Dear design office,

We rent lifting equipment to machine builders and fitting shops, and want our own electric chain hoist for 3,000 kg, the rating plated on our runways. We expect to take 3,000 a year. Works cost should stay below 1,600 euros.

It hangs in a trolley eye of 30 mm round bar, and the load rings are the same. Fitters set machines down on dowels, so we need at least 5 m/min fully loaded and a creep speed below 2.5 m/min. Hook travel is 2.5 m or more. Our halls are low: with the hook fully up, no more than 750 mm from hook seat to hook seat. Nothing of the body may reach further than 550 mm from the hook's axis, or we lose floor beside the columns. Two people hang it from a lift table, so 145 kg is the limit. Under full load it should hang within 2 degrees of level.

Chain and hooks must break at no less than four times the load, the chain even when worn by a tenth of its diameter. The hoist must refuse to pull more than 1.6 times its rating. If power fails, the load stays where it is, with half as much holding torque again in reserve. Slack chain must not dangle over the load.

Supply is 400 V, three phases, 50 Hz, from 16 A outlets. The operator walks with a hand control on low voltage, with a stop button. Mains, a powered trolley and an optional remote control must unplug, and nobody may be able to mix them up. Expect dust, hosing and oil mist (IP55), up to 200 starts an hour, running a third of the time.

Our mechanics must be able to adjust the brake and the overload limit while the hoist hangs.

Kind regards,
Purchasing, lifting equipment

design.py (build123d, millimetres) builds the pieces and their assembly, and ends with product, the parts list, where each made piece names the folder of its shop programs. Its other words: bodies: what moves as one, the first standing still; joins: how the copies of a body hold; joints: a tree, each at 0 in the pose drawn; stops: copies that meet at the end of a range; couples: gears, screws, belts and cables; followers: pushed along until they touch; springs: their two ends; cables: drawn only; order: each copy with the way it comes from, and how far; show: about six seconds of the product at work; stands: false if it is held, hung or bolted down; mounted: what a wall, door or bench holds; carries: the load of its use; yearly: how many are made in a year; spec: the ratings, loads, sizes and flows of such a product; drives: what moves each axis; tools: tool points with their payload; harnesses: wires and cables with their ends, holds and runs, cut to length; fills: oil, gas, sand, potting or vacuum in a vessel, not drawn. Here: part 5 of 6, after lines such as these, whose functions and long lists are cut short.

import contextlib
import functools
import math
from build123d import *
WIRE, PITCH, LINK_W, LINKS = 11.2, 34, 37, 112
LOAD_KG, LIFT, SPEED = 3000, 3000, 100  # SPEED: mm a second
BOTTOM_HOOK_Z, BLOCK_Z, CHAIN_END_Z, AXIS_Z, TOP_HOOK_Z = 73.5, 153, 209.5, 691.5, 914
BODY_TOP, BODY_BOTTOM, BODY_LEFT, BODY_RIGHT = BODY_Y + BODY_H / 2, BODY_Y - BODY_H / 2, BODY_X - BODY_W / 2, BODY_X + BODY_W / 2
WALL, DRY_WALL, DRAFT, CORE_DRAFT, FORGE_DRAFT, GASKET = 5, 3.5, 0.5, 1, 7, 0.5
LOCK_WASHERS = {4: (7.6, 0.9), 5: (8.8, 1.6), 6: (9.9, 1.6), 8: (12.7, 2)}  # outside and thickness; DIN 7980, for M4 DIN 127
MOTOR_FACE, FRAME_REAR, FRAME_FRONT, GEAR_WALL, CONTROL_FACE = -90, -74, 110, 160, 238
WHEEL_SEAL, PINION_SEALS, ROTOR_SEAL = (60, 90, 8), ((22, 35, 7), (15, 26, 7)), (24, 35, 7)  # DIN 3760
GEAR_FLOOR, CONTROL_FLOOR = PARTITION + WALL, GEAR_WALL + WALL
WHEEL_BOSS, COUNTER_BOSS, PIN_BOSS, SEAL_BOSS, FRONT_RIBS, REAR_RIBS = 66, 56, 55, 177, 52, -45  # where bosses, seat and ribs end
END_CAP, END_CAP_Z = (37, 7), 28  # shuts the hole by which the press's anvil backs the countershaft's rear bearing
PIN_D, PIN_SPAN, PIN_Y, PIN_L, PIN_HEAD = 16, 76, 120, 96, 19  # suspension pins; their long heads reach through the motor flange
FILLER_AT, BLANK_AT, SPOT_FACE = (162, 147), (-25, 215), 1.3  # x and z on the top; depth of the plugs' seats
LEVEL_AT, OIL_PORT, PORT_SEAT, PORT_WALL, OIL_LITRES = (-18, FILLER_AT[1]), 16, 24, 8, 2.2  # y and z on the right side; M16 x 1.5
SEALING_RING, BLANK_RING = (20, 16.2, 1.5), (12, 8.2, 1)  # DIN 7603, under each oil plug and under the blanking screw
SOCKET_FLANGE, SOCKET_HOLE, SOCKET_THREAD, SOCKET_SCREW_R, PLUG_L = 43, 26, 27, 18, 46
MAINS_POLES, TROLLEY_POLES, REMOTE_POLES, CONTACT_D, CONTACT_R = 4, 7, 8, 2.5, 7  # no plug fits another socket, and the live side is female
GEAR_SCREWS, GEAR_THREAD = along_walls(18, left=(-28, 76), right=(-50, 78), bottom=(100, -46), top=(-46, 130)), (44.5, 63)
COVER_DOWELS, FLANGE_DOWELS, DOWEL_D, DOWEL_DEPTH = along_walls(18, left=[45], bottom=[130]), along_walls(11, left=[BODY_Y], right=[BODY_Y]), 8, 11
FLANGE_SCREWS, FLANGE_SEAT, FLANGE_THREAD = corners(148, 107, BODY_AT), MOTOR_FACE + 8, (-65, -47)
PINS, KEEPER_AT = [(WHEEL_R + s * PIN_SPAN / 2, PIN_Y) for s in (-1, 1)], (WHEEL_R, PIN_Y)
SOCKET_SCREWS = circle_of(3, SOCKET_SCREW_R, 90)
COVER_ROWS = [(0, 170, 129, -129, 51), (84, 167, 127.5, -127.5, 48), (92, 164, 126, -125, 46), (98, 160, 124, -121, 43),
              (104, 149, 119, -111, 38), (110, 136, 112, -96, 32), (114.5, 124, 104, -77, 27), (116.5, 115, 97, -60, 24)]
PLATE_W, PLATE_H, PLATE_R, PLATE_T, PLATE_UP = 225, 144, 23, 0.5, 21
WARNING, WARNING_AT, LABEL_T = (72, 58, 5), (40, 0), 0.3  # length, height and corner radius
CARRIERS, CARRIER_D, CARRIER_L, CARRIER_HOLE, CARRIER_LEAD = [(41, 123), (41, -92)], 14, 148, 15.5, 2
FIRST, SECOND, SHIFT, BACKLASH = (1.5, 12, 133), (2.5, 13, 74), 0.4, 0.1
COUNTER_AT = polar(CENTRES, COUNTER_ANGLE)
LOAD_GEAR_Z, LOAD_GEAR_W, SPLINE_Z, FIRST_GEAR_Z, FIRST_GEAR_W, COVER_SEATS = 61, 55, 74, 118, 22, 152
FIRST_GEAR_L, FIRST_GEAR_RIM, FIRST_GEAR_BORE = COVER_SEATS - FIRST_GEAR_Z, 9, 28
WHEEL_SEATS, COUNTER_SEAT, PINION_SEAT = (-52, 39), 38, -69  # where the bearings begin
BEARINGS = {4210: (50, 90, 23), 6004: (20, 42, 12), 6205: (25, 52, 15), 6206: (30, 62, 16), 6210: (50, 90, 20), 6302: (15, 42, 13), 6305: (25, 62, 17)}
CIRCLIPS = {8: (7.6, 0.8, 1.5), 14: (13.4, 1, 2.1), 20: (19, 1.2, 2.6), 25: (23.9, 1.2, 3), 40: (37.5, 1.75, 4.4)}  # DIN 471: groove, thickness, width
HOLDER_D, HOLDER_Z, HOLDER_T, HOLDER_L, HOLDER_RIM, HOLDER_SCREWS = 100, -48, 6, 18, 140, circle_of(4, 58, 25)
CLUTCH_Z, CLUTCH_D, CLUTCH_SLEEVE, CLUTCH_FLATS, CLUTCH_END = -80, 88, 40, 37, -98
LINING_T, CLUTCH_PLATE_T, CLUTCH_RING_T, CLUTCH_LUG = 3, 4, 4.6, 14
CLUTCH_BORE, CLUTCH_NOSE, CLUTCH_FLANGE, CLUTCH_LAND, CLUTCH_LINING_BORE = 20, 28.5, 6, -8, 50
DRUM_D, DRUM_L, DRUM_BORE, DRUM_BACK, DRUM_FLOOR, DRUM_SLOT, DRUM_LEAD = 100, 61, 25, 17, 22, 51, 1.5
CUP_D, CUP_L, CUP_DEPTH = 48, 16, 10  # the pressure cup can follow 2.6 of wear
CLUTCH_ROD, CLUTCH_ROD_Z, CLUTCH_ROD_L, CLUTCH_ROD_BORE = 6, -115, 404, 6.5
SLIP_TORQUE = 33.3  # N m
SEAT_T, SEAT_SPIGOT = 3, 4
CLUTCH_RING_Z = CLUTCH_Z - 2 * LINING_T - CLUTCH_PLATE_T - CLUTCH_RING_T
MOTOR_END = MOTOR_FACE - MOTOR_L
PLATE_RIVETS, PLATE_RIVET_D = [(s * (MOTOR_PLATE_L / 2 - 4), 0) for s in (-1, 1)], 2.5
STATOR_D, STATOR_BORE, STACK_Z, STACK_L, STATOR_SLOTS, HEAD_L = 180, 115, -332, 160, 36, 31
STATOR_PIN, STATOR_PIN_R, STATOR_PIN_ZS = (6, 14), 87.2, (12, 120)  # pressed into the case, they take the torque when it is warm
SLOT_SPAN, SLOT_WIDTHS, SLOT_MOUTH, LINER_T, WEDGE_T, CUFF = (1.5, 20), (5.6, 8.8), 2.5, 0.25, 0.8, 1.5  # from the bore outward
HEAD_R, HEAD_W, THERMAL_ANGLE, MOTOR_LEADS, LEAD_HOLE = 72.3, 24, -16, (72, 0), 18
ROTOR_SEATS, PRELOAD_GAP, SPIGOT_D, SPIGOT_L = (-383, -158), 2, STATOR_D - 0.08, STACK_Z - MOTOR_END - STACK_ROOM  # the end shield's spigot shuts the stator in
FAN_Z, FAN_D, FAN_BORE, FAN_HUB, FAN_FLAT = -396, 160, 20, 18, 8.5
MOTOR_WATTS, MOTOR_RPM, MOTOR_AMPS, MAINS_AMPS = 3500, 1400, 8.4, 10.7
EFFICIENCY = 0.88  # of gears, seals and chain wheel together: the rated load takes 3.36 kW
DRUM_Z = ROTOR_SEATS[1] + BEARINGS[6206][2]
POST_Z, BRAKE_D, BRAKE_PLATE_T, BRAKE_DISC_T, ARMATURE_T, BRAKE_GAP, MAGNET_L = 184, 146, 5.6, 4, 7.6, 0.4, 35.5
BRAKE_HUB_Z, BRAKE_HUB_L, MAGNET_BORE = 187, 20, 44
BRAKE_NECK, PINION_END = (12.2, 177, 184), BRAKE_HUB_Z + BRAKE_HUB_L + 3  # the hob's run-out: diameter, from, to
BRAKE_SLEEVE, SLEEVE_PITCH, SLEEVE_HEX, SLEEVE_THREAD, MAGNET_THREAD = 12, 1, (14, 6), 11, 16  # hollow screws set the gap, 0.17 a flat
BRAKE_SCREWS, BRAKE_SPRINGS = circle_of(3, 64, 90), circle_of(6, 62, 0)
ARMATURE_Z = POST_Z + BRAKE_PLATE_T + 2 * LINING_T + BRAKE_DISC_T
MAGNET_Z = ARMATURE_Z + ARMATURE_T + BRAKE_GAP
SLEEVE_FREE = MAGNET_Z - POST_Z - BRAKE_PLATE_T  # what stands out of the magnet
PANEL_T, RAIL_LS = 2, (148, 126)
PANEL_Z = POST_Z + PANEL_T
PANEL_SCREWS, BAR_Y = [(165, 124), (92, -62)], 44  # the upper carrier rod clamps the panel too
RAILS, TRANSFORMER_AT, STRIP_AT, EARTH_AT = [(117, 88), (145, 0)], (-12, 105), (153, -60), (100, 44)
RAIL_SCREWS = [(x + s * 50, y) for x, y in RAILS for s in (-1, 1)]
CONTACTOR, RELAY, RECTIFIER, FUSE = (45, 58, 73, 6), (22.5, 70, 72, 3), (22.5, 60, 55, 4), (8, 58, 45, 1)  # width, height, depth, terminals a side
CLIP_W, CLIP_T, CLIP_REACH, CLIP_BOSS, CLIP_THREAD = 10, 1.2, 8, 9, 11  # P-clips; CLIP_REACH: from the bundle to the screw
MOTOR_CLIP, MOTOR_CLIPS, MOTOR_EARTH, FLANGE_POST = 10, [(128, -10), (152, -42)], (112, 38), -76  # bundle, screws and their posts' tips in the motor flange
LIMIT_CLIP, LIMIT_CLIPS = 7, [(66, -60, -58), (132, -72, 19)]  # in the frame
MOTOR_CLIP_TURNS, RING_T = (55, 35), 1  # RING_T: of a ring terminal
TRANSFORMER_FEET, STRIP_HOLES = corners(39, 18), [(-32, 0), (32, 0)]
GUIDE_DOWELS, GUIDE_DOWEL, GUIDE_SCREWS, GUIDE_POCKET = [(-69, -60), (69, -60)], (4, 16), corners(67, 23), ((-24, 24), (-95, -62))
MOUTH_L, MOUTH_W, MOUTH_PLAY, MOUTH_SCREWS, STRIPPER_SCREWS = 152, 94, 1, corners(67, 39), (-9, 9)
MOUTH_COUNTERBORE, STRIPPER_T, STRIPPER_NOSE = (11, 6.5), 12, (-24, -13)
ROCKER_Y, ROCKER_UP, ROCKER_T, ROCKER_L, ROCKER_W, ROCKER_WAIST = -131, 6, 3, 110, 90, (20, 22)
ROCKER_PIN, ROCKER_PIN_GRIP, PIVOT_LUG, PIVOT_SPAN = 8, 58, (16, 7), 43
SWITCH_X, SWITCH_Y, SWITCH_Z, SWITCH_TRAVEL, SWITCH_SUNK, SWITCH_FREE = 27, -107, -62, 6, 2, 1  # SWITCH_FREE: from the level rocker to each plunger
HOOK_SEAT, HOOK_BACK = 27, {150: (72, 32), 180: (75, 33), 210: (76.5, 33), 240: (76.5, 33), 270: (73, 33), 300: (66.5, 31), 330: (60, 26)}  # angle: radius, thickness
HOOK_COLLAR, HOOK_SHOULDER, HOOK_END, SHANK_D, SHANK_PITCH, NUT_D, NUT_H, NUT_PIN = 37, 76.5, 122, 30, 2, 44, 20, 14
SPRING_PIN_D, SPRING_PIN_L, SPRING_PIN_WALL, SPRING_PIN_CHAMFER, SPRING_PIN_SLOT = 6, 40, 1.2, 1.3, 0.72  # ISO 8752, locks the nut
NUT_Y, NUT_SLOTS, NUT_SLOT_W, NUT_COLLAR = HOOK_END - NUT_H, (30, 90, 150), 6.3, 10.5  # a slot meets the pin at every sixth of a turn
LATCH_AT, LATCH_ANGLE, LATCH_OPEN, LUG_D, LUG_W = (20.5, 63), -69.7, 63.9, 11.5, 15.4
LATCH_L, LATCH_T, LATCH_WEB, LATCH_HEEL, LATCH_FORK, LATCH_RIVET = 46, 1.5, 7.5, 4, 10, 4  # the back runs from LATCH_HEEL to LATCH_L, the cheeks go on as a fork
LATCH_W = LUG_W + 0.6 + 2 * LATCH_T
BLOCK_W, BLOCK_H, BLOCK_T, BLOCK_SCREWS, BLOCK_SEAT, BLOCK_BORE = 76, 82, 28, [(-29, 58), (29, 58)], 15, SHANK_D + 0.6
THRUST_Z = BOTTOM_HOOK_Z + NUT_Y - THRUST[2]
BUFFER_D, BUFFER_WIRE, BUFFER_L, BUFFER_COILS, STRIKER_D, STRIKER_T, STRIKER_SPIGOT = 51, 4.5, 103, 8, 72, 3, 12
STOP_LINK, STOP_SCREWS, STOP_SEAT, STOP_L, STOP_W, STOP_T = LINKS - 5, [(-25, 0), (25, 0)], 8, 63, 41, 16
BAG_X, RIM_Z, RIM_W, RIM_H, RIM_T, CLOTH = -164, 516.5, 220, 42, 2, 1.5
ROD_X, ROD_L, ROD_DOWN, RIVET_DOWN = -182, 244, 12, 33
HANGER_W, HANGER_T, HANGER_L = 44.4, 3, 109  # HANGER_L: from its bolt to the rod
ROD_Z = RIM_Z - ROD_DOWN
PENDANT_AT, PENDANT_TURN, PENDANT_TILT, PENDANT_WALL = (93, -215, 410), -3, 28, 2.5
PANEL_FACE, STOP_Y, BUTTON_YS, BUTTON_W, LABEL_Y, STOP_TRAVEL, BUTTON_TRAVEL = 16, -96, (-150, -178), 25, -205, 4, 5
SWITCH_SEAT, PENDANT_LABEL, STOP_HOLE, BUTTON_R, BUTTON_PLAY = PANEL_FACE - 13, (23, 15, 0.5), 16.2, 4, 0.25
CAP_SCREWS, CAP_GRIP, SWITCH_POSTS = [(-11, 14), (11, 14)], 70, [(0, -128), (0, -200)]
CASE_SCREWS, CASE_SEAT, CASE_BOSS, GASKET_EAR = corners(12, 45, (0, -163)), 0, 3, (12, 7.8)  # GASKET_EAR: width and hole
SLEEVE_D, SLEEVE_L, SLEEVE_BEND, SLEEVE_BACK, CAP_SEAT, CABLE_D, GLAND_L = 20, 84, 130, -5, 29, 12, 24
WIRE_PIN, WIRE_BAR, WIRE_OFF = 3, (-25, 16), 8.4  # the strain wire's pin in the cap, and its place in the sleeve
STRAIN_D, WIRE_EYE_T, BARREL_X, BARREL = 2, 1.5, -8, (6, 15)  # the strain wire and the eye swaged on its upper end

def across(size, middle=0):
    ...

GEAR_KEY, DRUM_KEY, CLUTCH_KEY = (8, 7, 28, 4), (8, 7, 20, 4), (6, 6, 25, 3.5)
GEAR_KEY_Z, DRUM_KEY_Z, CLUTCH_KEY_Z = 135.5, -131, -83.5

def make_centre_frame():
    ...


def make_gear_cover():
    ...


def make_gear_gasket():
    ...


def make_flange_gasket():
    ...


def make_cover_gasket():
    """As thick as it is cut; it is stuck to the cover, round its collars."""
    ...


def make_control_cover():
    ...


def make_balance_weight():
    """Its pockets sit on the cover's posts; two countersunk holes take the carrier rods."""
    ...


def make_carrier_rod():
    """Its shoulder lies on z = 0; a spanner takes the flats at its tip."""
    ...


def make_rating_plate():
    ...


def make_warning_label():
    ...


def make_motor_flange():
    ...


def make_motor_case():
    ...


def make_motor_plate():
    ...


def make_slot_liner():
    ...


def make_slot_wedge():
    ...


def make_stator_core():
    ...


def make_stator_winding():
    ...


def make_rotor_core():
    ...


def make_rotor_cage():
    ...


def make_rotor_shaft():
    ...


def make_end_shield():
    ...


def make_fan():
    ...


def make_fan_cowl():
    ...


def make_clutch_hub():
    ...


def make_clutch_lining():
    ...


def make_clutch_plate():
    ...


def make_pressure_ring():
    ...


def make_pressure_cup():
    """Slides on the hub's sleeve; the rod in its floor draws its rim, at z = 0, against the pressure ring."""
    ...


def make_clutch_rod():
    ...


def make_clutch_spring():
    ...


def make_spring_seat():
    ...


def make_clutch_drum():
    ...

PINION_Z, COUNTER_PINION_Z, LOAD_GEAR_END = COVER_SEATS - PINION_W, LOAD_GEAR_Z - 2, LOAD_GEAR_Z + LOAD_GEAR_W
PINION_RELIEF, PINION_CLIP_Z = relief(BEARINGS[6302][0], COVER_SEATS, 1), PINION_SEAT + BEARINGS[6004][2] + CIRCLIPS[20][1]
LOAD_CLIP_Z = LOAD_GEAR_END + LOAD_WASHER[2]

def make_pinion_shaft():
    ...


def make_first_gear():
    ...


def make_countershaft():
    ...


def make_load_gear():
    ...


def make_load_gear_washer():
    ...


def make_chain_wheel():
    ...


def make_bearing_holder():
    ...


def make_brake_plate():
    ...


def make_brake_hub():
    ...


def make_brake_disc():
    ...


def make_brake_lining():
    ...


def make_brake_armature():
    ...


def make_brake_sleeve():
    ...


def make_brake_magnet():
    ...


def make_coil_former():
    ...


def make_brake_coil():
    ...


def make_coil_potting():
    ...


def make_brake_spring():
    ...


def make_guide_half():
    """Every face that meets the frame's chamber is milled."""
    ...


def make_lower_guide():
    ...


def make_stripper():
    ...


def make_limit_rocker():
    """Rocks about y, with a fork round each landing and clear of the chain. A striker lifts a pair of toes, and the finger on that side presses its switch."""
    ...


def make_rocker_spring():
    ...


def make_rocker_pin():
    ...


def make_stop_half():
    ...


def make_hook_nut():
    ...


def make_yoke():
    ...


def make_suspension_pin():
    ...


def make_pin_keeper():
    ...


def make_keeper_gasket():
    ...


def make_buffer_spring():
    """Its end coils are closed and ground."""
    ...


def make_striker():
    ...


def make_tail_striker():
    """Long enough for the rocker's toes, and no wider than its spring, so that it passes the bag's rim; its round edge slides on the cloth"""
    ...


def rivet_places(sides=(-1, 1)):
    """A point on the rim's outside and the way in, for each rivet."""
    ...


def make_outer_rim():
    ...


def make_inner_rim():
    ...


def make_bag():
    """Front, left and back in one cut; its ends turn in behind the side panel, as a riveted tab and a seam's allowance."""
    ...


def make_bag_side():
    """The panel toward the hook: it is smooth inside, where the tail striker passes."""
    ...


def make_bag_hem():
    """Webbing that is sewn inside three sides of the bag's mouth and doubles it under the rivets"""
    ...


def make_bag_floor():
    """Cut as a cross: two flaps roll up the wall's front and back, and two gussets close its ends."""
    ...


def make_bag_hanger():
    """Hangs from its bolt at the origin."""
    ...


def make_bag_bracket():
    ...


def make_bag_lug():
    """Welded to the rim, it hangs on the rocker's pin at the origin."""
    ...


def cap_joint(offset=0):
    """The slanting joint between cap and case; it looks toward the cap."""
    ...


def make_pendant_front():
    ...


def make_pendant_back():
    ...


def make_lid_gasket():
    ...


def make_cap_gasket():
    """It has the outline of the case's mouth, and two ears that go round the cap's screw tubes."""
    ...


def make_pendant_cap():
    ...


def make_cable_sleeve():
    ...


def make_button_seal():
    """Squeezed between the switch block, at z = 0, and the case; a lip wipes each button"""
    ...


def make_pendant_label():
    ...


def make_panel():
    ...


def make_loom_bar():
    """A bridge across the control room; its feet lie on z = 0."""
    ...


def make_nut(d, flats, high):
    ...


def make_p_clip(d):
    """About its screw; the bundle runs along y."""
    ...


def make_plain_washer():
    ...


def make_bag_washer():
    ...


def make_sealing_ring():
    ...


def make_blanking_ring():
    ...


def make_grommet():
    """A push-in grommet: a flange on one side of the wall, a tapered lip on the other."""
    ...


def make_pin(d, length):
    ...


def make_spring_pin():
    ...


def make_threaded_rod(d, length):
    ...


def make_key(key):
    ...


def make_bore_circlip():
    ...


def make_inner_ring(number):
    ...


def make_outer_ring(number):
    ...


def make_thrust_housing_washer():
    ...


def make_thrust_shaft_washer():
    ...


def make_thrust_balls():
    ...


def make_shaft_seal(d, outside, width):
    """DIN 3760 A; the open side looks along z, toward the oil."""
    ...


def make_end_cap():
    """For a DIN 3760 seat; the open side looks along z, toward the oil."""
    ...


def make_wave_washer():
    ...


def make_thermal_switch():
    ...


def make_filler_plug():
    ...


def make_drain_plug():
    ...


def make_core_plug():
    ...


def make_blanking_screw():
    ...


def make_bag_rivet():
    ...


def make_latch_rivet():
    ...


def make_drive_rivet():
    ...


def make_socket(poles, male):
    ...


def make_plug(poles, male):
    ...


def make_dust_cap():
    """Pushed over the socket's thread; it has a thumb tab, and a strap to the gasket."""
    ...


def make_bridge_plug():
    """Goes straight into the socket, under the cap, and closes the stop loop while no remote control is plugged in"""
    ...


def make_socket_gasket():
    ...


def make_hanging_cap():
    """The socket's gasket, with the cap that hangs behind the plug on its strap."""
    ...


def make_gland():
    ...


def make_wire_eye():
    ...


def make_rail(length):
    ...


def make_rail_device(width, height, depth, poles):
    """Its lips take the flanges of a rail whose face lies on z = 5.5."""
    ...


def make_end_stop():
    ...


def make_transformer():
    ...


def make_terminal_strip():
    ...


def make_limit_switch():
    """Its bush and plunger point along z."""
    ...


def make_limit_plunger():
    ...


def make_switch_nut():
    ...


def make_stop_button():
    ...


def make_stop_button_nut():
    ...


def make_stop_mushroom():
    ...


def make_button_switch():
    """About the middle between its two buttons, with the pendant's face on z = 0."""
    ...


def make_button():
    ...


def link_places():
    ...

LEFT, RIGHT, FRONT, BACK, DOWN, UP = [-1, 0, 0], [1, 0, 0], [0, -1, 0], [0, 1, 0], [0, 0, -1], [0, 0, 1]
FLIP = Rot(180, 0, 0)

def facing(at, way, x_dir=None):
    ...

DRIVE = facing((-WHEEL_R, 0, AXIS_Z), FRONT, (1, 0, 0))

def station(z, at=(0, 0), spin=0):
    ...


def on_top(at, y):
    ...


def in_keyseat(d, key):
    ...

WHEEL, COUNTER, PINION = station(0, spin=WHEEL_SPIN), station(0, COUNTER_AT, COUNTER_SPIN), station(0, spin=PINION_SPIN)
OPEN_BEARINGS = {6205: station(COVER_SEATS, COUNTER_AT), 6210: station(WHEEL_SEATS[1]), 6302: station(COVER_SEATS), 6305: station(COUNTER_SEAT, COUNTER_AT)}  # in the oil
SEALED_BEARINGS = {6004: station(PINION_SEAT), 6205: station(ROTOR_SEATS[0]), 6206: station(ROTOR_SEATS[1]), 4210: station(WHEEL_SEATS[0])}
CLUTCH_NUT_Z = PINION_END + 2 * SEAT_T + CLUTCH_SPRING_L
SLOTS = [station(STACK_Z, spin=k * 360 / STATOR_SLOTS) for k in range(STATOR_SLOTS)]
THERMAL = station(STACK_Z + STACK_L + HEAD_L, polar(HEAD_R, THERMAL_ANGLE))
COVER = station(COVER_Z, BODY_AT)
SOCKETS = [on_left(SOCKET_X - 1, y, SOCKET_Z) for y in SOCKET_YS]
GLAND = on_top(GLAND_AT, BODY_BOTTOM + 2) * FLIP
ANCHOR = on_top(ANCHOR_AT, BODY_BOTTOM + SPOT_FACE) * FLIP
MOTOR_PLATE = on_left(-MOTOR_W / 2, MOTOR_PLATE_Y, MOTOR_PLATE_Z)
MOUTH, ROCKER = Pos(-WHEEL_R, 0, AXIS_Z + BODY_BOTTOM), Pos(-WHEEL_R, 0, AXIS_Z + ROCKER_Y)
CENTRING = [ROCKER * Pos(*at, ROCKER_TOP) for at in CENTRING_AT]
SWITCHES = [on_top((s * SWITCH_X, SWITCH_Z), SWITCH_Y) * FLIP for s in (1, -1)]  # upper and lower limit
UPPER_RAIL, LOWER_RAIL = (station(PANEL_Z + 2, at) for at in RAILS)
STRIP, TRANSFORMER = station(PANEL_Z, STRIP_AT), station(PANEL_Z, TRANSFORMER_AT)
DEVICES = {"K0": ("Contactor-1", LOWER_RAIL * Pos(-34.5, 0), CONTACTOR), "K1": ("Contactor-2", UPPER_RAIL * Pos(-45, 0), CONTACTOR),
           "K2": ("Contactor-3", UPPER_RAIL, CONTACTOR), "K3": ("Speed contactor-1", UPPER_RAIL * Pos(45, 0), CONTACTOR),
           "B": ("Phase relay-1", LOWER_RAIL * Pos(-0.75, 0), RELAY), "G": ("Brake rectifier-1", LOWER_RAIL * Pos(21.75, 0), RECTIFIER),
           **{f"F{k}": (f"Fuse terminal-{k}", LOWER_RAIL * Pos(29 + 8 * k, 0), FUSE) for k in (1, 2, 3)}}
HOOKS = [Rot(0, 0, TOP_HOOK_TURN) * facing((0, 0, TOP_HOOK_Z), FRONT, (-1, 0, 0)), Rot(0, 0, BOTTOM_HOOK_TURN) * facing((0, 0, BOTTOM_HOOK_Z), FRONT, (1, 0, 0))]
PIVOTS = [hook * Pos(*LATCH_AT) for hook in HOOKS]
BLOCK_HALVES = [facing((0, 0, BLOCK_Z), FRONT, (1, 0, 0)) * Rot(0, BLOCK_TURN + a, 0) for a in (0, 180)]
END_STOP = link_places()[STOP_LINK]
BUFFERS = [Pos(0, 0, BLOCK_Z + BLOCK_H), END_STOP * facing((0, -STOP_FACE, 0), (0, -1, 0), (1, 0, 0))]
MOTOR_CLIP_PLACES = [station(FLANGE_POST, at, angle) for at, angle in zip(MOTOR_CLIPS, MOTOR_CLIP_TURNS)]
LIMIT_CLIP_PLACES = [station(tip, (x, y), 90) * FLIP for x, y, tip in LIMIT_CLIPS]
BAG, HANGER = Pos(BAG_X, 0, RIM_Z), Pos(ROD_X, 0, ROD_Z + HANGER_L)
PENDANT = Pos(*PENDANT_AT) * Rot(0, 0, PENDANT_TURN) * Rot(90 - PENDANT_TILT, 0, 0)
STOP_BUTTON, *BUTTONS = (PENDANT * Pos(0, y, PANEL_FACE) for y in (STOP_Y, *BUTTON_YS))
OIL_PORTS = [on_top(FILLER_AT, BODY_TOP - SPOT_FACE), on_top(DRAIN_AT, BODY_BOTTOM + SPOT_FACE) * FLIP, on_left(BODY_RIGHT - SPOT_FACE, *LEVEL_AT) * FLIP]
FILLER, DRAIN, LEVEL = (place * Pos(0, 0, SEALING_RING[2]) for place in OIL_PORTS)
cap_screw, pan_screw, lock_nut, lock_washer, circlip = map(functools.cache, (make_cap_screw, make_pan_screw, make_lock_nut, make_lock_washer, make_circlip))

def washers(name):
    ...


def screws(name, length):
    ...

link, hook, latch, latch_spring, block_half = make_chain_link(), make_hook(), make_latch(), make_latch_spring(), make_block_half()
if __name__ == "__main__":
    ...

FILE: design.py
    guide_half, stop_half, bag_rivet, slot_liner, slot_wedge = make_guide_half(), make_stop_half(), make_bag_rivet(), make_slot_liner(), make_slot_wedge()
    buffer_spring, bag_washer = make_buffer_spring(), make_bag_washer()
    (_, cover_half, *_), (side_l, side_half, *_) = COVER_ROWS[:2]
    cover_side = COVER * facing((-cover_half, 0, 0), (-side_l, 0, cover_half - side_half), (cover_half - side_half, 0, side_l))
    clutch_plate_z, brake_disc_z = CLUTCH_Z - LINING_T - CLUTCH_PLATE_T, POST_Z + BRAKE_PLATE_T + LINING_T
    assembly = Compound(children=[
        DRIVE * make_centre_frame(),  # Centre frame-1
        station(FRAME_FRONT) * make_gear_gasket(),  # Gear gasket-1
        DRIVE * make_gear_cover(),  # Gear cover-1
        *[station(FRAME_FRONT - 10, at) * make_pin(DOWEL_D, 20) for at in COVER_DOWELS],  # Cover dowel
        *[station(CONTROL_FLOOR, at) * make_plain_washer() for at in GEAR_SCREWS],  # Plain washer
        *washers("Gear cover"),  # Gear cover washer
        *screws("Gear cover", 120),  # Gear cover screw
        *[place * make_sealing_ring() for place in OIL_PORTS],  # Sealing ring
        FILLER * make_filler_plug(),  # Filler plug-1
        on_top(BLANK_AT, BODY_TOP - SPOT_FACE) * make_blanking_ring(),  # Blanking ring-1
        on_top(BLANK_AT, BODY_TOP - SPOT_FACE + BLANK_RING[2]) * make_blanking_screw(),  # Blanking screw-1
        DRAIN * make_drain_plug(),  # Drain plug-1
        LEVEL * make_drain_plug(),  # Level plug-1
        station(CONTROL_FACE) * make_cover_gasket(),  # Cover gasket-1
        COVER * make_control_cover(),  # Control cover-1
        *washers("Control cover"),  # Control cover washer
        *screws("Control cover", 30),  # Control cover screw
        *[station(z, at) * make_carrier_rod() for z, at in zip((PANEL_Z, POST_Z), CARRIERS)],  # Carrier rod
        COVER * make_balance_weight(),  # Balance weight-1
        *washers("Weight"),  # Weight washer
        *screws("Weight", 45),  # Weight screw
        COVER * Pos(0, PLATE_UP, COVER_ROWS[-1][0]) * make_rating_plate(),  # Rating plate-1
        cover_side * Pos(*WARNING_AT) * make_warning_label(),  # Warning label-1

        station(FRAME_REAR - GASKET) * make_flange_gasket(),  # Flange gasket-1
        DRIVE * make_motor_flange(),  # Motor flange-1
        station(MOTOR_FACE, MOTOR_LEADS) * make_grommet(),  # Grommet-1
        *[place * make_p_clip(MOTOR_CLIP) for place in MOTOR_CLIP_PLACES],  # Motor lead clip
        *[place * make_p_clip(LIMIT_CLIP) for place in LIMIT_CLIP_PLACES],  # Limit lead clip
        *[place * Pos(0, 0, 2 * CLIP_T) * pan_screw(4, 10) for place in MOTOR_CLIP_PLACES + LIMIT_CLIP_PLACES],  # Clip screw
        *washers("Motor earth"),  # Motor earth washer
        *screws("Motor earth", 10),  # Motor earth screw
        *[station(FRAME_REAR - 8, at) * make_pin(DOWEL_D, 18) for at in FLANGE_DOWELS],  # Flange dowel
        *[station(FLANGE_SEAT, at) * FLIP * cap_screw(8, 30) for at in FLANGE_SCREWS],  # Flange screw
        *washers("Motor"),  # Motor washer
        *screws("Motor", 25),  # Motor screw
        station(MOTOR_END) * make_motor_case(),  # Motor case-1
        MOTOR_PLATE * make_motor_plate(),  # Motor plate-1
        *[MOTOR_PLATE * Pos(*at, PLATE_T) * make_drive_rivet() for at in PLATE_RIVETS],  # Drive rivet
        station(STACK_Z) * make_stator_core(),  # Stator core-1
        *[station(STACK_Z + z) * facing((STATOR_PIN_R, 0, 0), RIGHT) * make_pin(*STATOR_PIN) for z in STATOR_PIN_ZS],  # Stator pin
        *[place * slot_liner for place in SLOTS],  # Slot liner
        *[place * facing((STATOR_BORE / 2 + SLOT_SPAN[0], 0, 0), RIGHT, BACK) * slot_wedge for place in SLOTS],  # Slot wedge
        station(STACK_Z) * make_stator_winding(),  # Stator winding-1
        THERMAL * make_thermal_switch(),  # Thermal switch-1
        PINION * Pos(0, 0, STACK_Z) * make_rotor_core(),  # Rotor core-1
        PINION * Pos(0, 0, STACK_Z) * make_rotor_cage(),  # Rotor cage-1
        PINION * make_rotor_shaft(),  # Rotor shaft-1
        station(MOTOR_END) * make_end_shield(),  # End shield-1
        station(ROTOR_SEATS[0] - PRELOAD_GAP) * make_wave_washer(),  # Wave washer-1
        station(ROTOR_SEATS[0] - PRELOAD_GAP) * FLIP * make_shaft_seal(*ROTOR_SEAL),  # Rotor seal-1
        PINION * Pos(0, 0, FAN_Z) * make_fan(),  # Fan-1
        PINION * Pos(0, 0, FAN_Z - FAN_HUB) * FLIP * circlip(20),  # Fan circlip-1
        station(MOTOR_END) * make_fan_cowl(),  # Fan cowl-1
        *washers("Cowl"),  # Cowl washer
        *screws("Cowl", 30),  # Cowl screw

        PINION * Pos(0, 0, DRUM_Z) * make_clutch_drum(),  # Clutch drum-1
        PINION * Pos(0, 0, DRUM_Z + DRUM_FLOOR) * circlip(DRUM_BORE),  # Drum circlip-1
        PINION * Pos(0, 0, DRUM_KEY_Z) * in_keyseat(DRUM_BORE, DRUM_KEY) * make_key(DRUM_KEY),  # Drum key-1
        PINION * Pos(0, 0, CLUTCH_Z) * make_clutch_hub(),  # Clutch hub-1
        PINION * Pos(0, 0, CLUTCH_KEY_Z) * in_keyseat(CLUTCH_BORE, CLUTCH_KEY) * make_key(CLUTCH_KEY),  # Clutch key-1
        PINION * Pos(0, 0, clutch_plate_z) * make_clutch_plate(),  # Clutch plate-1
        *[PINION * Pos(0, 0, clutch_plate_z + z) * make_clutch_lining() for z in (CLUTCH_PLATE_T, -LINING_T)],  # Clutch lining
        PINION * Pos(0, 0, CLUTCH_RING_Z) * make_pressure_ring(),  # Pressure ring-1
        PINION * Pos(0, 0, CLUTCH_RING_Z) * make_pressure_cup(),  # Pressure cup-1
        PINION * Pos(0, 0, CLUTCH_RING_Z - CUP_L) * FLIP * make_nut(CLUTCH_ROD, 10, 3),  # Cup nut-1
        PINION * Pos(0, 0, CLUTCH_ROD_Z) * make_clutch_rod(),  # Clutch rod-1
        *[PINION * place * make_spring_seat() for place in (Pos(0, 0, PINION_END), Pos(0, 0, CLUTCH_NUT_Z) * FLIP)],  # Spring seat
        PINION * Pos(0, 0, PINION_END + SEAT_T) * make_clutch_spring(),  # Clutch spring-1
        PINION * Pos(0, 0, CLUTCH_NUT_Z) * lock_nut(CLUTCH_ROD),  # Clutch nut-1
        PINION * Pos(0, 0, CLUTCH_END) * FLIP * circlip(20),  # Clutch circlip-1

        PINION * make_pinion_shaft(),  # Pinion shaft-1
        PINION * Pos(0, 0, PINION_CLIP_Z) * FLIP * circlip(20),  # Pinion circlip-1
        COUNTER * Pos(0, 0, FIRST_GEAR_Z) * make_first_gear(),  # First gear-1
        *[COUNTER * Pos(0, 0, GEAR_KEY_Z) * Rot(0, 0, a) * in_keyseat(FIRST_GEAR_BORE, GEAR_KEY) * make_key(GEAR_KEY) for a in (0, 180)],  # Gear key
        COUNTER * make_countershaft(),  # Countershaft-1
        WHEEL * Pos(0, 0, LOAD_GEAR_Z) * make_load_gear(),  # Load gear-1
        WHEEL * Pos(0, 0, LOAD_GEAR_END) * make_load_gear_washer(),  # Load gear washer-1
        WHEEL * Pos(0, 0, LOAD_CLIP_Z) * circlip(40),  # Load gear circlip-1
        WHEEL * make_chain_wheel(),  # Chain wheel-1
        station(HOLDER_Z) * make_bearing_holder(),  # Bearing holder-1
        *washers("Holder"),  # Holder washer
        *screws("Holder", 25),  # Holder screw
        OPEN_BEARINGS[6205] * make_inner_ring(6205),  # Inner ring 6205-1
        OPEN_BEARINGS[6205] * make_outer_ring(6205),  # Outer ring 6205-1
        OPEN_BEARINGS[6210] * make_inner_ring(6210),  # Inner ring 6210-1
        OPEN_BEARINGS[6210] * make_outer_ring(6210),  # Outer ring 6210-1
        OPEN_BEARINGS[6302] * make_inner_ring(6302),  # Inner ring 6302-1
        OPEN_BEARINGS[6302] * make_outer_ring(6302),  # Outer ring 6302-1
        OPEN_BEARINGS[6305] * make_inner_ring(6305),  # Inner ring 6305-1
        OPEN_BEARINGS[6305] * make_outer_ring(6305),  # Outer ring 6305-1
        SEALED_BEARINGS[6004] * make_inner_ring(6004),  # Inner ring 6004 2RS-1
        SEALED_BEARINGS[6004] * make_outer_ring(6004),  # Outer ring 6004 2RS-1
        SEALED_BEARINGS[6205] * make_inner_ring(6205),  # Inner ring 6205 2RS-1
        SEALED_BEARINGS[6205] * make_outer_ring(6205),  # Outer ring 6205 2RS-1
        SEALED_BEARINGS[6206] * make_inner_ring(6206),  # Inner ring 6206 2RS-1
        SEALED_BEARINGS[6206] * make_outer_ring(6206),  # Outer ring 6206 2RS-1
        SEALED_BEARINGS[4210] * make_inner_ring(4210),  # Inner ring 4210 2RS-1
        SEALED_BEARINGS[4210] * make_outer_ring(4210),  # Outer ring 4210 2RS-1
        station(WHEEL_SEATS[1] + BEARINGS[6210][2]) * make_bore_circlip(),  # Bore circlip-1
        station(WHEEL_SEATS[1] - WHEEL_SEAL[2]) * make_shaft_seal(*WHEEL_SEAL),  # Wheel seal-1
        WHEEL * Pos(0, 0, WHEEL_SEATS[0] + 1) * make_shaft_seal(*PINION_SEALS[0]),  # Rear pinion seal-1
        station(SEAL_BOSS) * FLIP * make_shaft_seal(*PINION_SEALS[1]),  # Front pinion seal-1
        station(END_CAP_Z, COUNTER_AT) * make_end_cap(),  # End cap-1

        station(POST_Z) * make_brake_plate(),  # Brake plate-1
        PINION * Pos(0, 0, BRAKE_HUB_Z) * make_brake_hub(),  # Brake hub-1
        *[PINION * Pos(0, 0, BRAKE_HUB_Z + z) * circlip(14) for z in (-CIRCLIPS[14][1], BRAKE_HUB_L)],  # Brake circlip
        PINION * Pos(0, 0, brake_disc_z) * make_brake_disc(),  # Brake disc-1
        *[PINION * Pos(0, 0, brake_disc_z + z) * make_brake_lining() for z in (BRAKE_DISC_T, -LINING_T)],  # Brake lining
        station(ARMATURE_Z) * make_brake_armature(),  # Brake armature-1
        *[station(POST_Z + BRAKE_PLATE_T, at) * make_brake_sleeve() for at in BRAKE_SCREWS],  # Brake sleeve
        *[station(MAGNET_Z - BRAKE_GAP, at) * make_brake_spring() for at in BRAKE_SPRINGS],  # Brake spring
        station(MAGNET_Z) * make_brake_magnet(),  # Brake magnet-1
        station(MAGNET_Z) * make_coil_former(),  # Coil former-1
        station(MAGNET_Z) * make_brake_coil(),  # Brake coil-1
        station(MAGNET_Z + 0.5) * make_coil_potting(),  # Coil potting-1
        *washers("Brake"),  # Brake washer
        *screws("Brake", 75),  # Brake screw

        station(POST_Z) * make_panel(),  # Panel-1
        *washers("Panel"),  # Panel washer
        *screws("Panel", 12),  # Panel screw
        station(PANEL_Z, (0, BAR_Y)) * make_loom_bar(),  # Loom bar-1
        *washers("Bar"),  # Bar washer
        *screws("Bar", 16),  # Bar screw
        *washers("Earth"),  # Earth washer
        *screws("Earth", 12),  # Earth screw
        station(PANEL_Z, RAILS[0]) * make_rail(RAIL_LS[0]),  # Upper rail-1
        station(PANEL_Z, RAILS[1]) * make_rail(RAIL_LS[1]),  # Lower rail-1
        *[rail * Pos(x, 0) * make_end_stop() for rail, row in ((UPPER_RAIL, 135), (LOWER_RAIL, 114)) for x in across(row + 6)],  # Rail stop
        *[station(PANEL_Z + 1, at) * pan_screw(4, 6) for at in RAIL_SCREWS],  # Rail screw
        *[DEVICES[tag][1] * make_rail_device(*CONTACTOR) for tag in ("K0", "K1", "K2")],  # Contactor
        DEVICES["K3"][1] * make_rail_device(*CONTACTOR),  # Speed contactor-1
        DEVICES["B"][1] * make_rail_device(*RELAY),  # Phase relay-1
        DEVICES["G"][1] * make_rail_device(*RECTIFIER),  # Brake rectifier-1
        *[DEVICES[tag][1] * make_rail_device(*FUSE) for tag in ("F1", "F2", "F3")],  # Fuse terminal
        TRANSFORMER * make_transformer(),  # Transformer-1
        *[TRANSFORMER * Pos(*at, 1.5) * pan_screw(4, 6) for at in TRANSFORMER_FEET],  # Transformer screw
        STRIP * make_terminal_strip(),  # Terminal strip-1
        *[STRIP * Pos(*at, 6.5) * pan_screw(2.5, 10) for at in STRIP_HOLES],  # Strip screw
        station(POST_Z, EARTH_AT) * FLIP * cap_screw(4, 12),  # Earth stud-1
        station(PANEL_Z + RING_T, EARTH_AT) * lock_washer(4),  # Earth lock washer-1
        station(PANEL_Z + RING_T + LOCK_WASHERS[4][1], EARTH_AT) * make_nut(4, 7, 3.2),  # Earth nut-1
        SOCKETS[0] * make_socket(MAINS_POLES, True),  # Mains socket-1
        SOCKETS[1] * make_socket(TROLLEY_POLES, False),  # Trolley socket-1
        SOCKETS[2] * make_socket(REMOTE_POLES, False),  # Remote socket-1
        *[place * Pos(*at, 2.5) * pan_screw(3, 10) for place in SOCKETS for at in SOCKET_SCREWS],  # Socket screw
        SOCKETS[0] * make_plug(MAINS_POLES, False),  # Mains plug-1

        SOCKETS[1] * make_plug(TROLLEY_POLES, True),  # Trolley plug-1
        *[place * make_hanging_cap() for place in SOCKETS[:2]],  # Hanging cap
        SOCKETS[2] * make_socket_gasket(),  # Socket gasket-1
        SOCKETS[2] * make_bridge_plug(),  # Bridge plug-1
        SOCKETS[2] * Rot(0, 0, -45) * make_dust_cap(),  # Dust cap-1
        GLAND * make_gland(),  # Gland-1
        ANCHOR * make_wire_eye(),  # Wire eye-1
        ANCHOR * Pos(0, 0, WIRE_EYE_T) * cap_screw(5, 12),  # Anchor screw-1

        *[DRIVE * Rot(0, a, 0) * guide_half for a in (0, 180)],  # Guide half
        *[station(-GUIDE_DOWEL[1] / 2, at) * make_pin(*GUIDE_DOWEL) for at in GUIDE_DOWELS],  # Guide dowel
        DRIVE * make_stripper(),  # Stripper-1
        MOUTH * make_lower_guide(),  # Lower guide-1
        *[MOUTH * Pos(x, 0, MOUTH_COUNTERBORE[1]) * FLIP * cap_screw(6, 20) for x in STRIPPER_SCREWS],  # Stripper screw
        *[MOUTH * Pos(*at, MOUTH_COUNTERBORE[1]) * FLIP * cap_screw(6, 20) for at in MOUTH_SCREWS + GUIDE_SCREWS],  # Guide screw
        ROCKER * make_limit_rocker(),  # Limit rocker-1
        *[place * make_rocker_spring() for place in CENTRING],  # Rocker spring
        station(0, (0, ROCKER_Y)) * make_rocker_pin(),  # Rocker pin-1
        station(-ROCKER_PIN_GRIP / 2, (0, ROCKER_Y)) * FLIP * circlip(ROCKER_PIN),  # Rocker circlip-1
        *[place * make_limit_switch() for place in SWITCHES],  # Limit switch
        *[place * make_limit_plunger() for place in SWITCHES],  # Limit plunger
        *[place * Pos(0, 0, SWITCH_Y - BODY_BOTTOM - 2) * make_switch_nut() for place in SWITCHES],  # Switch nut

        station(0, KEEPER_AT) * make_yoke(),  # Yoke-1
        *[station(0, at) * make_suspension_pin() for at in PINS],  # Suspension pin
        *[station(PIN_L / 2, at) * make_core_plug() for at in PINS],  # Core plug
        station(MOTOR_FACE, KEEPER_AT) * FLIP * make_keeper_gasket(),  # Keeper gasket-1
        station(MOTOR_FACE - GASKET, KEEPER_AT) * FLIP * make_pin_keeper(),  # Pin keeper-1
        *washers("Keeper"),  # Keeper washer
        *screws("Keeper", 16),  # Keeper screw
        *[place * hook for place in HOOKS],  # Hook
        *[place * facing((0, NUT_Y, 0), (0, 1, 0), (1, 0, 0)) * make_hook_nut() for place in HOOKS],  # Hook nut
        *[place * Pos(0, NUT_Y + NUT_PIN, SPRING_PIN_L / 2) * make_spring_pin() for place in HOOKS],  # Nut pin
        *[place * Rot(0, 0, LATCH_ANGLE) * latch for place in PIVOTS],  # Latch
        *[place * latch_spring for place in PIVOTS],  # Latch spring
        *[place * Pos(0, 0, LATCH_W / 2) * make_latch_rivet() for place in PIVOTS],  # Latch rivet
        Pos(0, 0, THRUST_Z) * make_thrust_housing_washer(),  # Thrust housing washer-1
        Pos(0, 0, THRUST_Z) * make_thrust_balls(),  # Thrust balls-1
        Pos(0, 0, THRUST_Z) * make_thrust_shaft_washer(),  # Thrust shaft washer-1
        *[place * block_half for place in BLOCK_HALVES],  # Block half
        *[place * Pos(*BLOCK_SCREWS[0], BLOCK_SEAT) * cap_screw(8, 40) for place in BLOCK_HALVES],  # Block screw
        *[place * Pos(*BLOCK_SCREWS[1], BLOCK_SEAT) * lock_nut(8) for place in BLOCK_HALVES],  # Block nut
        *[place * buffer_spring for place in BUFFERS],  # Buffer spring
        BUFFERS[0] * Pos(0, 0, BUFFER_L) * make_striker(),  # Striker-1
        BUFFERS[1] * Pos(0, 0, BUFFER_L) * make_tail_striker(),  # Tail striker-1
        *[place * link for place in link_places()],  # Chain link
        *[END_STOP * Rot(0, a, 0) * stop_half for a in (0, 180)],  # Stop half
        *[END_STOP * Pos(*at, STOP_SEAT) * cap_screw(6, 25) for at in STOP_SCREWS],  # Stop screw
        *[END_STOP * FLIP * Pos(*at, STOP_SEAT) * lock_nut(6) for at in STOP_SCREWS],  # Stop nut

        BAG * make_bag(),  # Bag-1
        BAG * make_bag_side(),  # Bag side-1
        BAG * make_bag_floor(),  # Bag floor-1
        BAG * make_bag_hem(),  # Bag hem-1
        BAG * make_outer_rim(),  # Outer rim-1
        BAG * make_inner_rim(),  # Inner rim-1
        *[BAG * facing(at, way) * FLIP * bag_rivet for at, way in rivet_places()],  # Bag rivet
        *[BAG * facing(at, way) * Pos(0, 0, RIM_T + 2 * CLOTH) * bag_washer for at, way in rivet_places()],  # Bag washer
        ROCKER * make_bag_lug(),  # Bag lug-1
        facing((ROD_X, -ROD_L / 2, ROD_Z), FRONT) * make_threaded_rod(8, ROD_L),  # Bag rod-1
        *[facing((ROD_X, y, ROD_Z), (0, y, 0)) * lock_nut(8) for y in across(RIM_W)],  # Rod nut
        HANGER * make_bag_hanger(),  # Bag hanger-1
        HANGER * make_bag_bracket(),  # Bag bracket-1
        *washers("Bracket"),  # Bracket washer
        *screws("Bracket", 25),  # Bracket screw
        HANGER * facing((0, -HANGER_W / 2, 0), FRONT) * cap_screw(8, 55),  # Hanger bolt-1
        HANGER * facing((0, HANGER_W / 2, 0), BACK) * lock_nut(8),  # Hanger nut-1

        PENDANT * make_pendant_front(),  # Pendant front-1
        PENDANT * make_lid_gasket(),  # Lid gasket-1
        PENDANT * make_pendant_back(),  # Pendant back-1
        *[PENDANT * Pos(*at, CASE_SEAT) * FLIP * pan_screw(2.9, 13, 2) for at in CASE_SCREWS],  # Case screw
        PENDANT * cap_joint().location * make_cap_gasket(),  # Cap gasket-1
        PENDANT * make_pendant_cap(),  # Pendant cap-1
        *[PENDANT * facing((x, -CAP_SEAT, z), (0, 1, 0)) * pan_screw(2.9, 38, 2) for x, z in CAP_SCREWS],  # Cap screw
        PENDANT * facing((-7, *WIRE_BAR), RIGHT) * make_pin(WIRE_PIN, 14),  # Wire pin-1
        PENDANT * make_cable_sleeve(),  # Cable sleeve-1
        STOP_BUTTON * make_stop_button(),  # Stop button-1
        STOP_BUTTON * make_stop_mushroom(),  # Stop mushroom-1
        STOP_BUTTON * Pos(0, 0, -PENDANT_WALL) * FLIP * make_stop_button_nut(),  # Stop button nut-1
        PENDANT * Pos(0, sum(BUTTON_YS) / 2, PANEL_FACE) * make_button_switch(),  # Button switch-1
        PENDANT * Pos(0, sum(BUTTON_YS) / 2, SWITCH_SEAT + 2) * make_button_seal(),  # Button seal-1
        *[PENDANT * Pos(*at, SWITCH_SEAT - 2) * FLIP * pan_screw(2.9, 9.5, 2) for at in SWITCH_POSTS],  # Switch screw
        *[place * make_button() for place in BUTTONS],  # Button
        PENDANT * Pos(0, LABEL_Y, PANEL_FACE) * make_pendant_label(),  # Pendant label-1
    ])


# Product

SILVER, BLACK, SATIN, ORANGE, ZINC = "#b9c0c4 paint", "#0b0b0d paint", "#1b1b1e paint", "#e08a0c plastic", "zinc steel"
DIE_CAST, GEAR_STEEL, FORGED, SHEET, MILD = "aluminium A380", "case-hardening steel 16MnCr5", "alloy steel 42CrMo4", "steel DC01", "mild steel S235"
FREE_CUTTING = "free-cutting steel 11SMnPb30"
RATIO = FIRST[2] / FIRST[1] * SECOND[2] / SECOND[1]
LOAD, HOOK_POINT = round(9.81 * LOAD_KG), [0, 0, BOTTOM_HOOK_Z - HOOK_SEAT]
WHEEL_TORQUE, WHEEL_SLIP = (round(torque * RATIO * EFFICIENCY) for torque in (MOTOR_WATTS / (MOTOR_RPM * math.pi / 30), SLIP_TORQUE))  # N m


def spot(place, *at):
    return [round(v, 3) for v in (place * Pos(*(at or (0, 0, 0)))).position]


def way_of(place, *way):
    return [round(v, 6) for v in (place * Pos(*way)).position - place.position]


def copies(name, last, first=1):
    return [f"{name}-{k}" for k in range(first, last + 1)]


def one(*names, copy=1):
    return [f"{name}-{copy}" for name in names]


def made(material, finish, *names, **more):
    return {name: {"folder": name.lower().replace(" ", "_"), "material": material, **({"finish": finish} if finish else {}), **more} for name in names}


def standard(what, *names):
    return {name: {"bought": what, **({} if what.startswith("ISO2338") else {"finish": ZINC})} for name in names}


def unit(what, material, grams, finish=None, **more):
    return {"bought": what, "material": material, "grams": grams, **({"finish": finish} if finish else {}), **more}


def thread(male, d, pitch, start, end):
    return [{"male": male, "d": d, "pitch": pitch, "from": start, "to": end}]


def clip(d, grams):
    return unit(f"shaft circlip DIN 471 {d} x {CIRCLIPS[d][1]}", "spring steel", grams, "blackened steel", flexible=True)


def key(size, grams):
    return unit("parallel key DIN 6885 A {} x {} x {}".format(*size), "steel C45", grams)


def seal(size, grams):
    return unit("rotary shaft seal {} x {} x {}, type A, nbr".format(*size), "rubber", grams, "black rubber")


def sealed_rings(number, *grams):
    what = "double-row " * (number < 6000) + "deep groove ball bearing {}-2RS, {} x {} x {}, sealed and greased for life".format(number, *BEARINGS[number])
    return {f"{side} ring {number} 2RS": unit(what, "bearing steel 100Cr6", mass, "ground steel") for side, mass in zip(("Inner", "Outer"), grams)}


def socket(poles, contacts, amps):
    return unit(f"circular flange socket 25 mm, {poles} {contacts} contacts, 500 V {amps} A", "zinc", 45, "chrome", threads=thread(True, SOCKET_THREAD, 1, [0, 0, 13], [0, 0, 4]))


def plug(poles, contacts, amps):
    return unit(f"circular cable plug 25 mm, {poles} {contacts} contacts, 500 V {amps} A", "zinc", 60, "chrome", threads=thread(False, SOCKET_THREAD, 1, [0, 0, 6], [0, 0, 13]))


CAPTIVE_CAP = "socket gasket with push-on cap on a strap, 25 mm"
THRUST_BEARING = "thrust ball bearing 51106, 30 x 47 x 11"
LIMIT_SWITCH = "limit switch with panel plunger M12, changeover, 15 A 250 V"
STOP_SWITCH = "emergency stop button 16 mm, turn to release, 1 NC, 3 A 24 V"
HOIST_SWITCH = "hoist push-button block, 2 interlocked buttons of 2 steps, 3 A 24 V"

pieces = {
    **made(DIE_CAST, SILVER, "Centre frame", "Gear cover", "Motor flange", "Bag bracket"),
    **made(DIE_CAST, BLACK, "Control cover"),
    **made(DIE_CAST, "#3c3e42 paint", "Fan cowl"),
    **made(DIE_CAST, None, "End shield", "Bearing holder", "Rotor cage"),
    **made("cast iron", SATIN, "Balance weight"),
    **made("aluminium 6063-T6", SILVER, "Motor case"),
    **made("aluminium 5052-H32", None, "Rating plate", "Motor plate"),
    **made("PVC", "#3a2a2c plastic", "Warning label"),
    **made("PVC", "#c8c8cc plastic", "Pendant label"),
    **made("card", "#c9783c card", "Gear gasket"),  # oil-proof gasket paper
    **made("card", "#2a2a2c card", "Flange gasket", "Keeper gasket"),
    **made("rubber NBR", "black rubber", "Cover gasket", "Lid gasket", "Cap gasket", "Button seal"),
    **made("electrical steel M400-50A", None, "Stator core", "Rotor core"),
    **made("aramid paper", "#e8dfc4 card", "Slot liner", "Slot wedge"),  # for insulation class F
    **made("copper winding", None, "Stator winding", "Brake coil"),
    **made("PA6-GF30", "black plastic", "Fan", "Coil former"),
    **made("cast epoxy", "black plastic", "Coil potting"),
    **made("steel C45", None, "Rotor shaft", "Clutch drum", "Clutch hub", "Clutch plate", "Pressure ring", "Brake hub", "Brake disc", "Stripper"),
    **made("bakelite", "#5a4a3a plastic", "Clutch lining", "Brake lining"),  # friction laminate
    **made(GEAR_STEEL, None, "Pinion shaft", "First gear", "Countershaft", "Load gear", "Chain wheel"),
    **made(MILD, None, "Brake plate", "Brake armature"),
    **made(MILD, ZINC, "Brake magnet", threads=[t for at in BRAKE_SCREWS for t in thread(False, BRAKE_SLEEVE, SLEEVE_PITCH, [*at, 0], [*at, MAGNET_THREAD - 2])]),
    **made(FREE_CUTTING, ZINC, "Rocker pin", "Pressure cup", "Spring seat"),
    **made(FREE_CUTTING, ZINC, "Brake sleeve", threads=thread(True, BRAKE_SLEEVE, SLEEVE_PITCH, [0, 0, SLEEVE_FREE + SLEEVE_THREAD], [0, 0, SLEEVE_FREE - 2])),
    **made("spring steel", None, "Brake spring", "Clutch spring", "Latch spring"),
    **made("spring steel", BLACK, "Buffer spring"),
    **made("galvanised steel DX51D", None, "Panel", "Loom bar"),
    **made("ductile iron", SATIN, "Guide half", "Lower guide"),
    **made(FORGED, BLACK, "Hook", threads=thread(True, SHANK_D, SHANK_PITCH, [0, HOOK_END, 0], [0, NUT_Y - 2, 0])),
    **made(FORGED, "blackened steel", "Hook nut", threads=thread(False, SHANK_D, SHANK_PITCH, [0, 0, 0], [0, 0, NUT_H])),
    **made(FORGED, BLACK, "Yoke", "Block half"),
    **made(FORGED, ZINC, "Suspension pin"),
    **made("steel C45", SATIN, "Stop half"),
    **made("cast steel", SATIN, "Striker"),
    **made(SHEET, ZINC, "Latch", "Pin keeper"),
    **made(SHEET, SATIN, "Limit rocker", "Outer rim", "Inner rim", "Bag hanger", "Bag lug"),
    **made("fabric", "#1d1d20 fabric", "Bag", "Bag floor", "Bag hem"),
    **made("ABS V0", ORANGE, "Pendant front", "Pendant back"),
    **made("ABS V0", "black plastic", "Pendant cap"),
    **made("rubber", "black rubber", "Cable sleeve"),
    **made("steel C45", ZINC, "Carrier rod"),
    **made("steel C45", None, "Clutch rod", "Load gear washer"),
    **made("spring steel", None, "Rocker spring"),
    **made("cast steel", SATIN, "Tail striker"),
    **made("fabric", "#1d1d20 fabric", "Bag side"),
    **standard("ISO4762 M8x120", "Gear cover screw"),
    **standard("ISO7089 M8", "Plain washer"),
    **standard("ISO4762 M8x75", "Brake screw"),
    **standard("ISO4762 M8x55", "Hanger bolt"),
    **standard("ISO4762 M8x45", "Weight screw"),
    **standard("ISO4762 M8x40", "Block screw"),
    **standard("ISO4762 M8x30", "Cowl screw", "Flange screw"),
    **standard("ISO4762 M8x25", "Motor screw", "Holder screw"),
    **standard("ISO4762 M6x30", "Control cover screw"),
    **standard("ISO4762 M6x25", "Stop screw", "Bracket screw"),
    **standard("ISO4762 M6x20", "Stripper screw", "Guide screw"),
    **standard("ISO4762 M6x16", "Keeper screw"),
    **standard("ISO4762 M5x16", "Bar screw"),
    **standard("ISO4762 M5x12", "Panel screw", "Anchor screw", "Earth screw"),
    **standard("ISO4762 M5x10", "Motor earth screw"),
    **standard("ISO4017 M8x10", "Blanking screw"),
    **standard(f"RIVET {LATCH_RIVET}x{LATCH_W:g}", "Latch rivet"),
    **standard("ISO7045 M4x6", "Rail screw", "Transformer screw"),
    **standard("ISO7045 M4x10", "Clip screw"),
    **standard("ISO4762 M4x12", "Earth stud"),
    **standard("ISO4032 M4", "Earth nut"),
    **standard("ISO7045 M3x10", "Socket screw"),
    **standard("ISO7045 M2.5x10", "Strip screw"),
    **standard("TAPPING 2.9x38", "Cap screw"),
    **standard("TAPPING 2.9x13", "Case screw"),
    **standard("TAPPING 2.9x9.5", "Switch screw"),
    **standard("ISO7040 M8", "Block nut", "Rod nut", "Hanger nut"),
    **standard("ISO7040 M6", "Stop nut", "Clutch nut"),
    **standard("ISO4035 M6", "Cup nut"),
    **standard(f"ROD M8x{ROD_L}", "Bag rod"),
    **standard("ISO2338 8x20", "Cover dowel"),
    **standard("ISO2338 8x18", "Flange dowel"),
    **standard("ISO2338 6x14", "Stator pin"),
    **standard("ISO2338 4x16", "Guide dowel"),
    **standard("ISO2338 3x14", "Wire pin"),
    **{f"{side} ring {number}": {"bought": f"BEARING {number}"} for number in OPEN_BEARINGS for side in ("Inner", "Outer")},
    **sealed_rings(6004, 24, 45), **sealed_rings(6205, 45, 85), **sealed_rings(6206, 70, 130), **sealed_rings(4210, 210, 370),
    "Thrust housing washer": unit(THRUST_BEARING, "bearing steel 100Cr6", 25.5, "ground steel"),
    "Thrust balls": unit(THRUST_BEARING, "bearing steel 100Cr6 balls in a pressed steel cage", 17.2, "bright steel"),
    "Thrust shaft washer": unit(THRUST_BEARING, "bearing steel 100Cr6", 26.2, "ground steel"),
    "Chain link": unit(f"load chain EN 818-7 grade T {WIRE} x {PITCH}, {LINKS} links", FORGED, 92, ZINC),
    "Rocker circlip": clip(8, 0.2), "Brake circlip": clip(14, 0.6), "Drum circlip": clip(25, 1.9), "Load gear circlip": clip(40, 6),
    **{f"{name} circlip": clip(20, 1.3) for name in ("Fan", "Clutch", "Pinion")},
    "Bore circlip": unit("bore circlip DIN 472 90 x 3", "spring steel", 33, "blackened steel", flexible=True),
    "Gear key": key(GEAR_KEY, 11.5), "Drum key": key(DRUM_KEY, 8), "Clutch key": key(CLUTCH_KEY, 6.7),
    "Wheel seal": seal(WHEEL_SEAL, 45), "Rear pinion seal": seal(PINION_SEALS[0], 7), "Front pinion seal": seal(PINION_SEALS[1], 5), "Rotor seal": seal(ROTOR_SEAL, 6),
    "End cap": unit("sealing end cap {} x {}, nbr on a steel cup".format(*END_CAP), "rubber", 11, "black rubber"),
    "Wave washer": unit("wave spring washer 51.5 x 43 x 0.5, 3.5 high, preload 150 N", "spring steel", 2.5, "blackened steel"),
    "Thermal switch": unit("winding thermostat, bimetal, opens at 140 C, 2.5 A 250 V, with leads", "brass C260", 1.5),
    "Filler plug": unit("screw plug DIN 910 M16 x 1.5 with breather", MILD, 42, ZINC, threads=thread(True, 16, 1.5, [0, 0, 0], [0, 0, -12])),
    **{f"{use} plug": unit("screw plug DIN 908 M16 x 1.5", MILD, 24, ZINC, threads=thread(True, OIL_PORT, 1.5, [0, 0, 0], [0, 0, -12]))
       for use in ("Drain", "Level")},
    "Sealing ring": unit("flat sealing ring DIN 7603 16 x 20 x 1.5, copper, for M16", "copper", 1.44, "copper"),
    "Blanking ring": unit("flat sealing ring DIN 7603 8 x 12 x 1, copper, for M8", "copper", 0.54, "copper"),
    "Grommet": unit("rubber grommet, bore 13, for a hole of 18 in a wall of 5", "rubber", 1.8, "black rubber"),
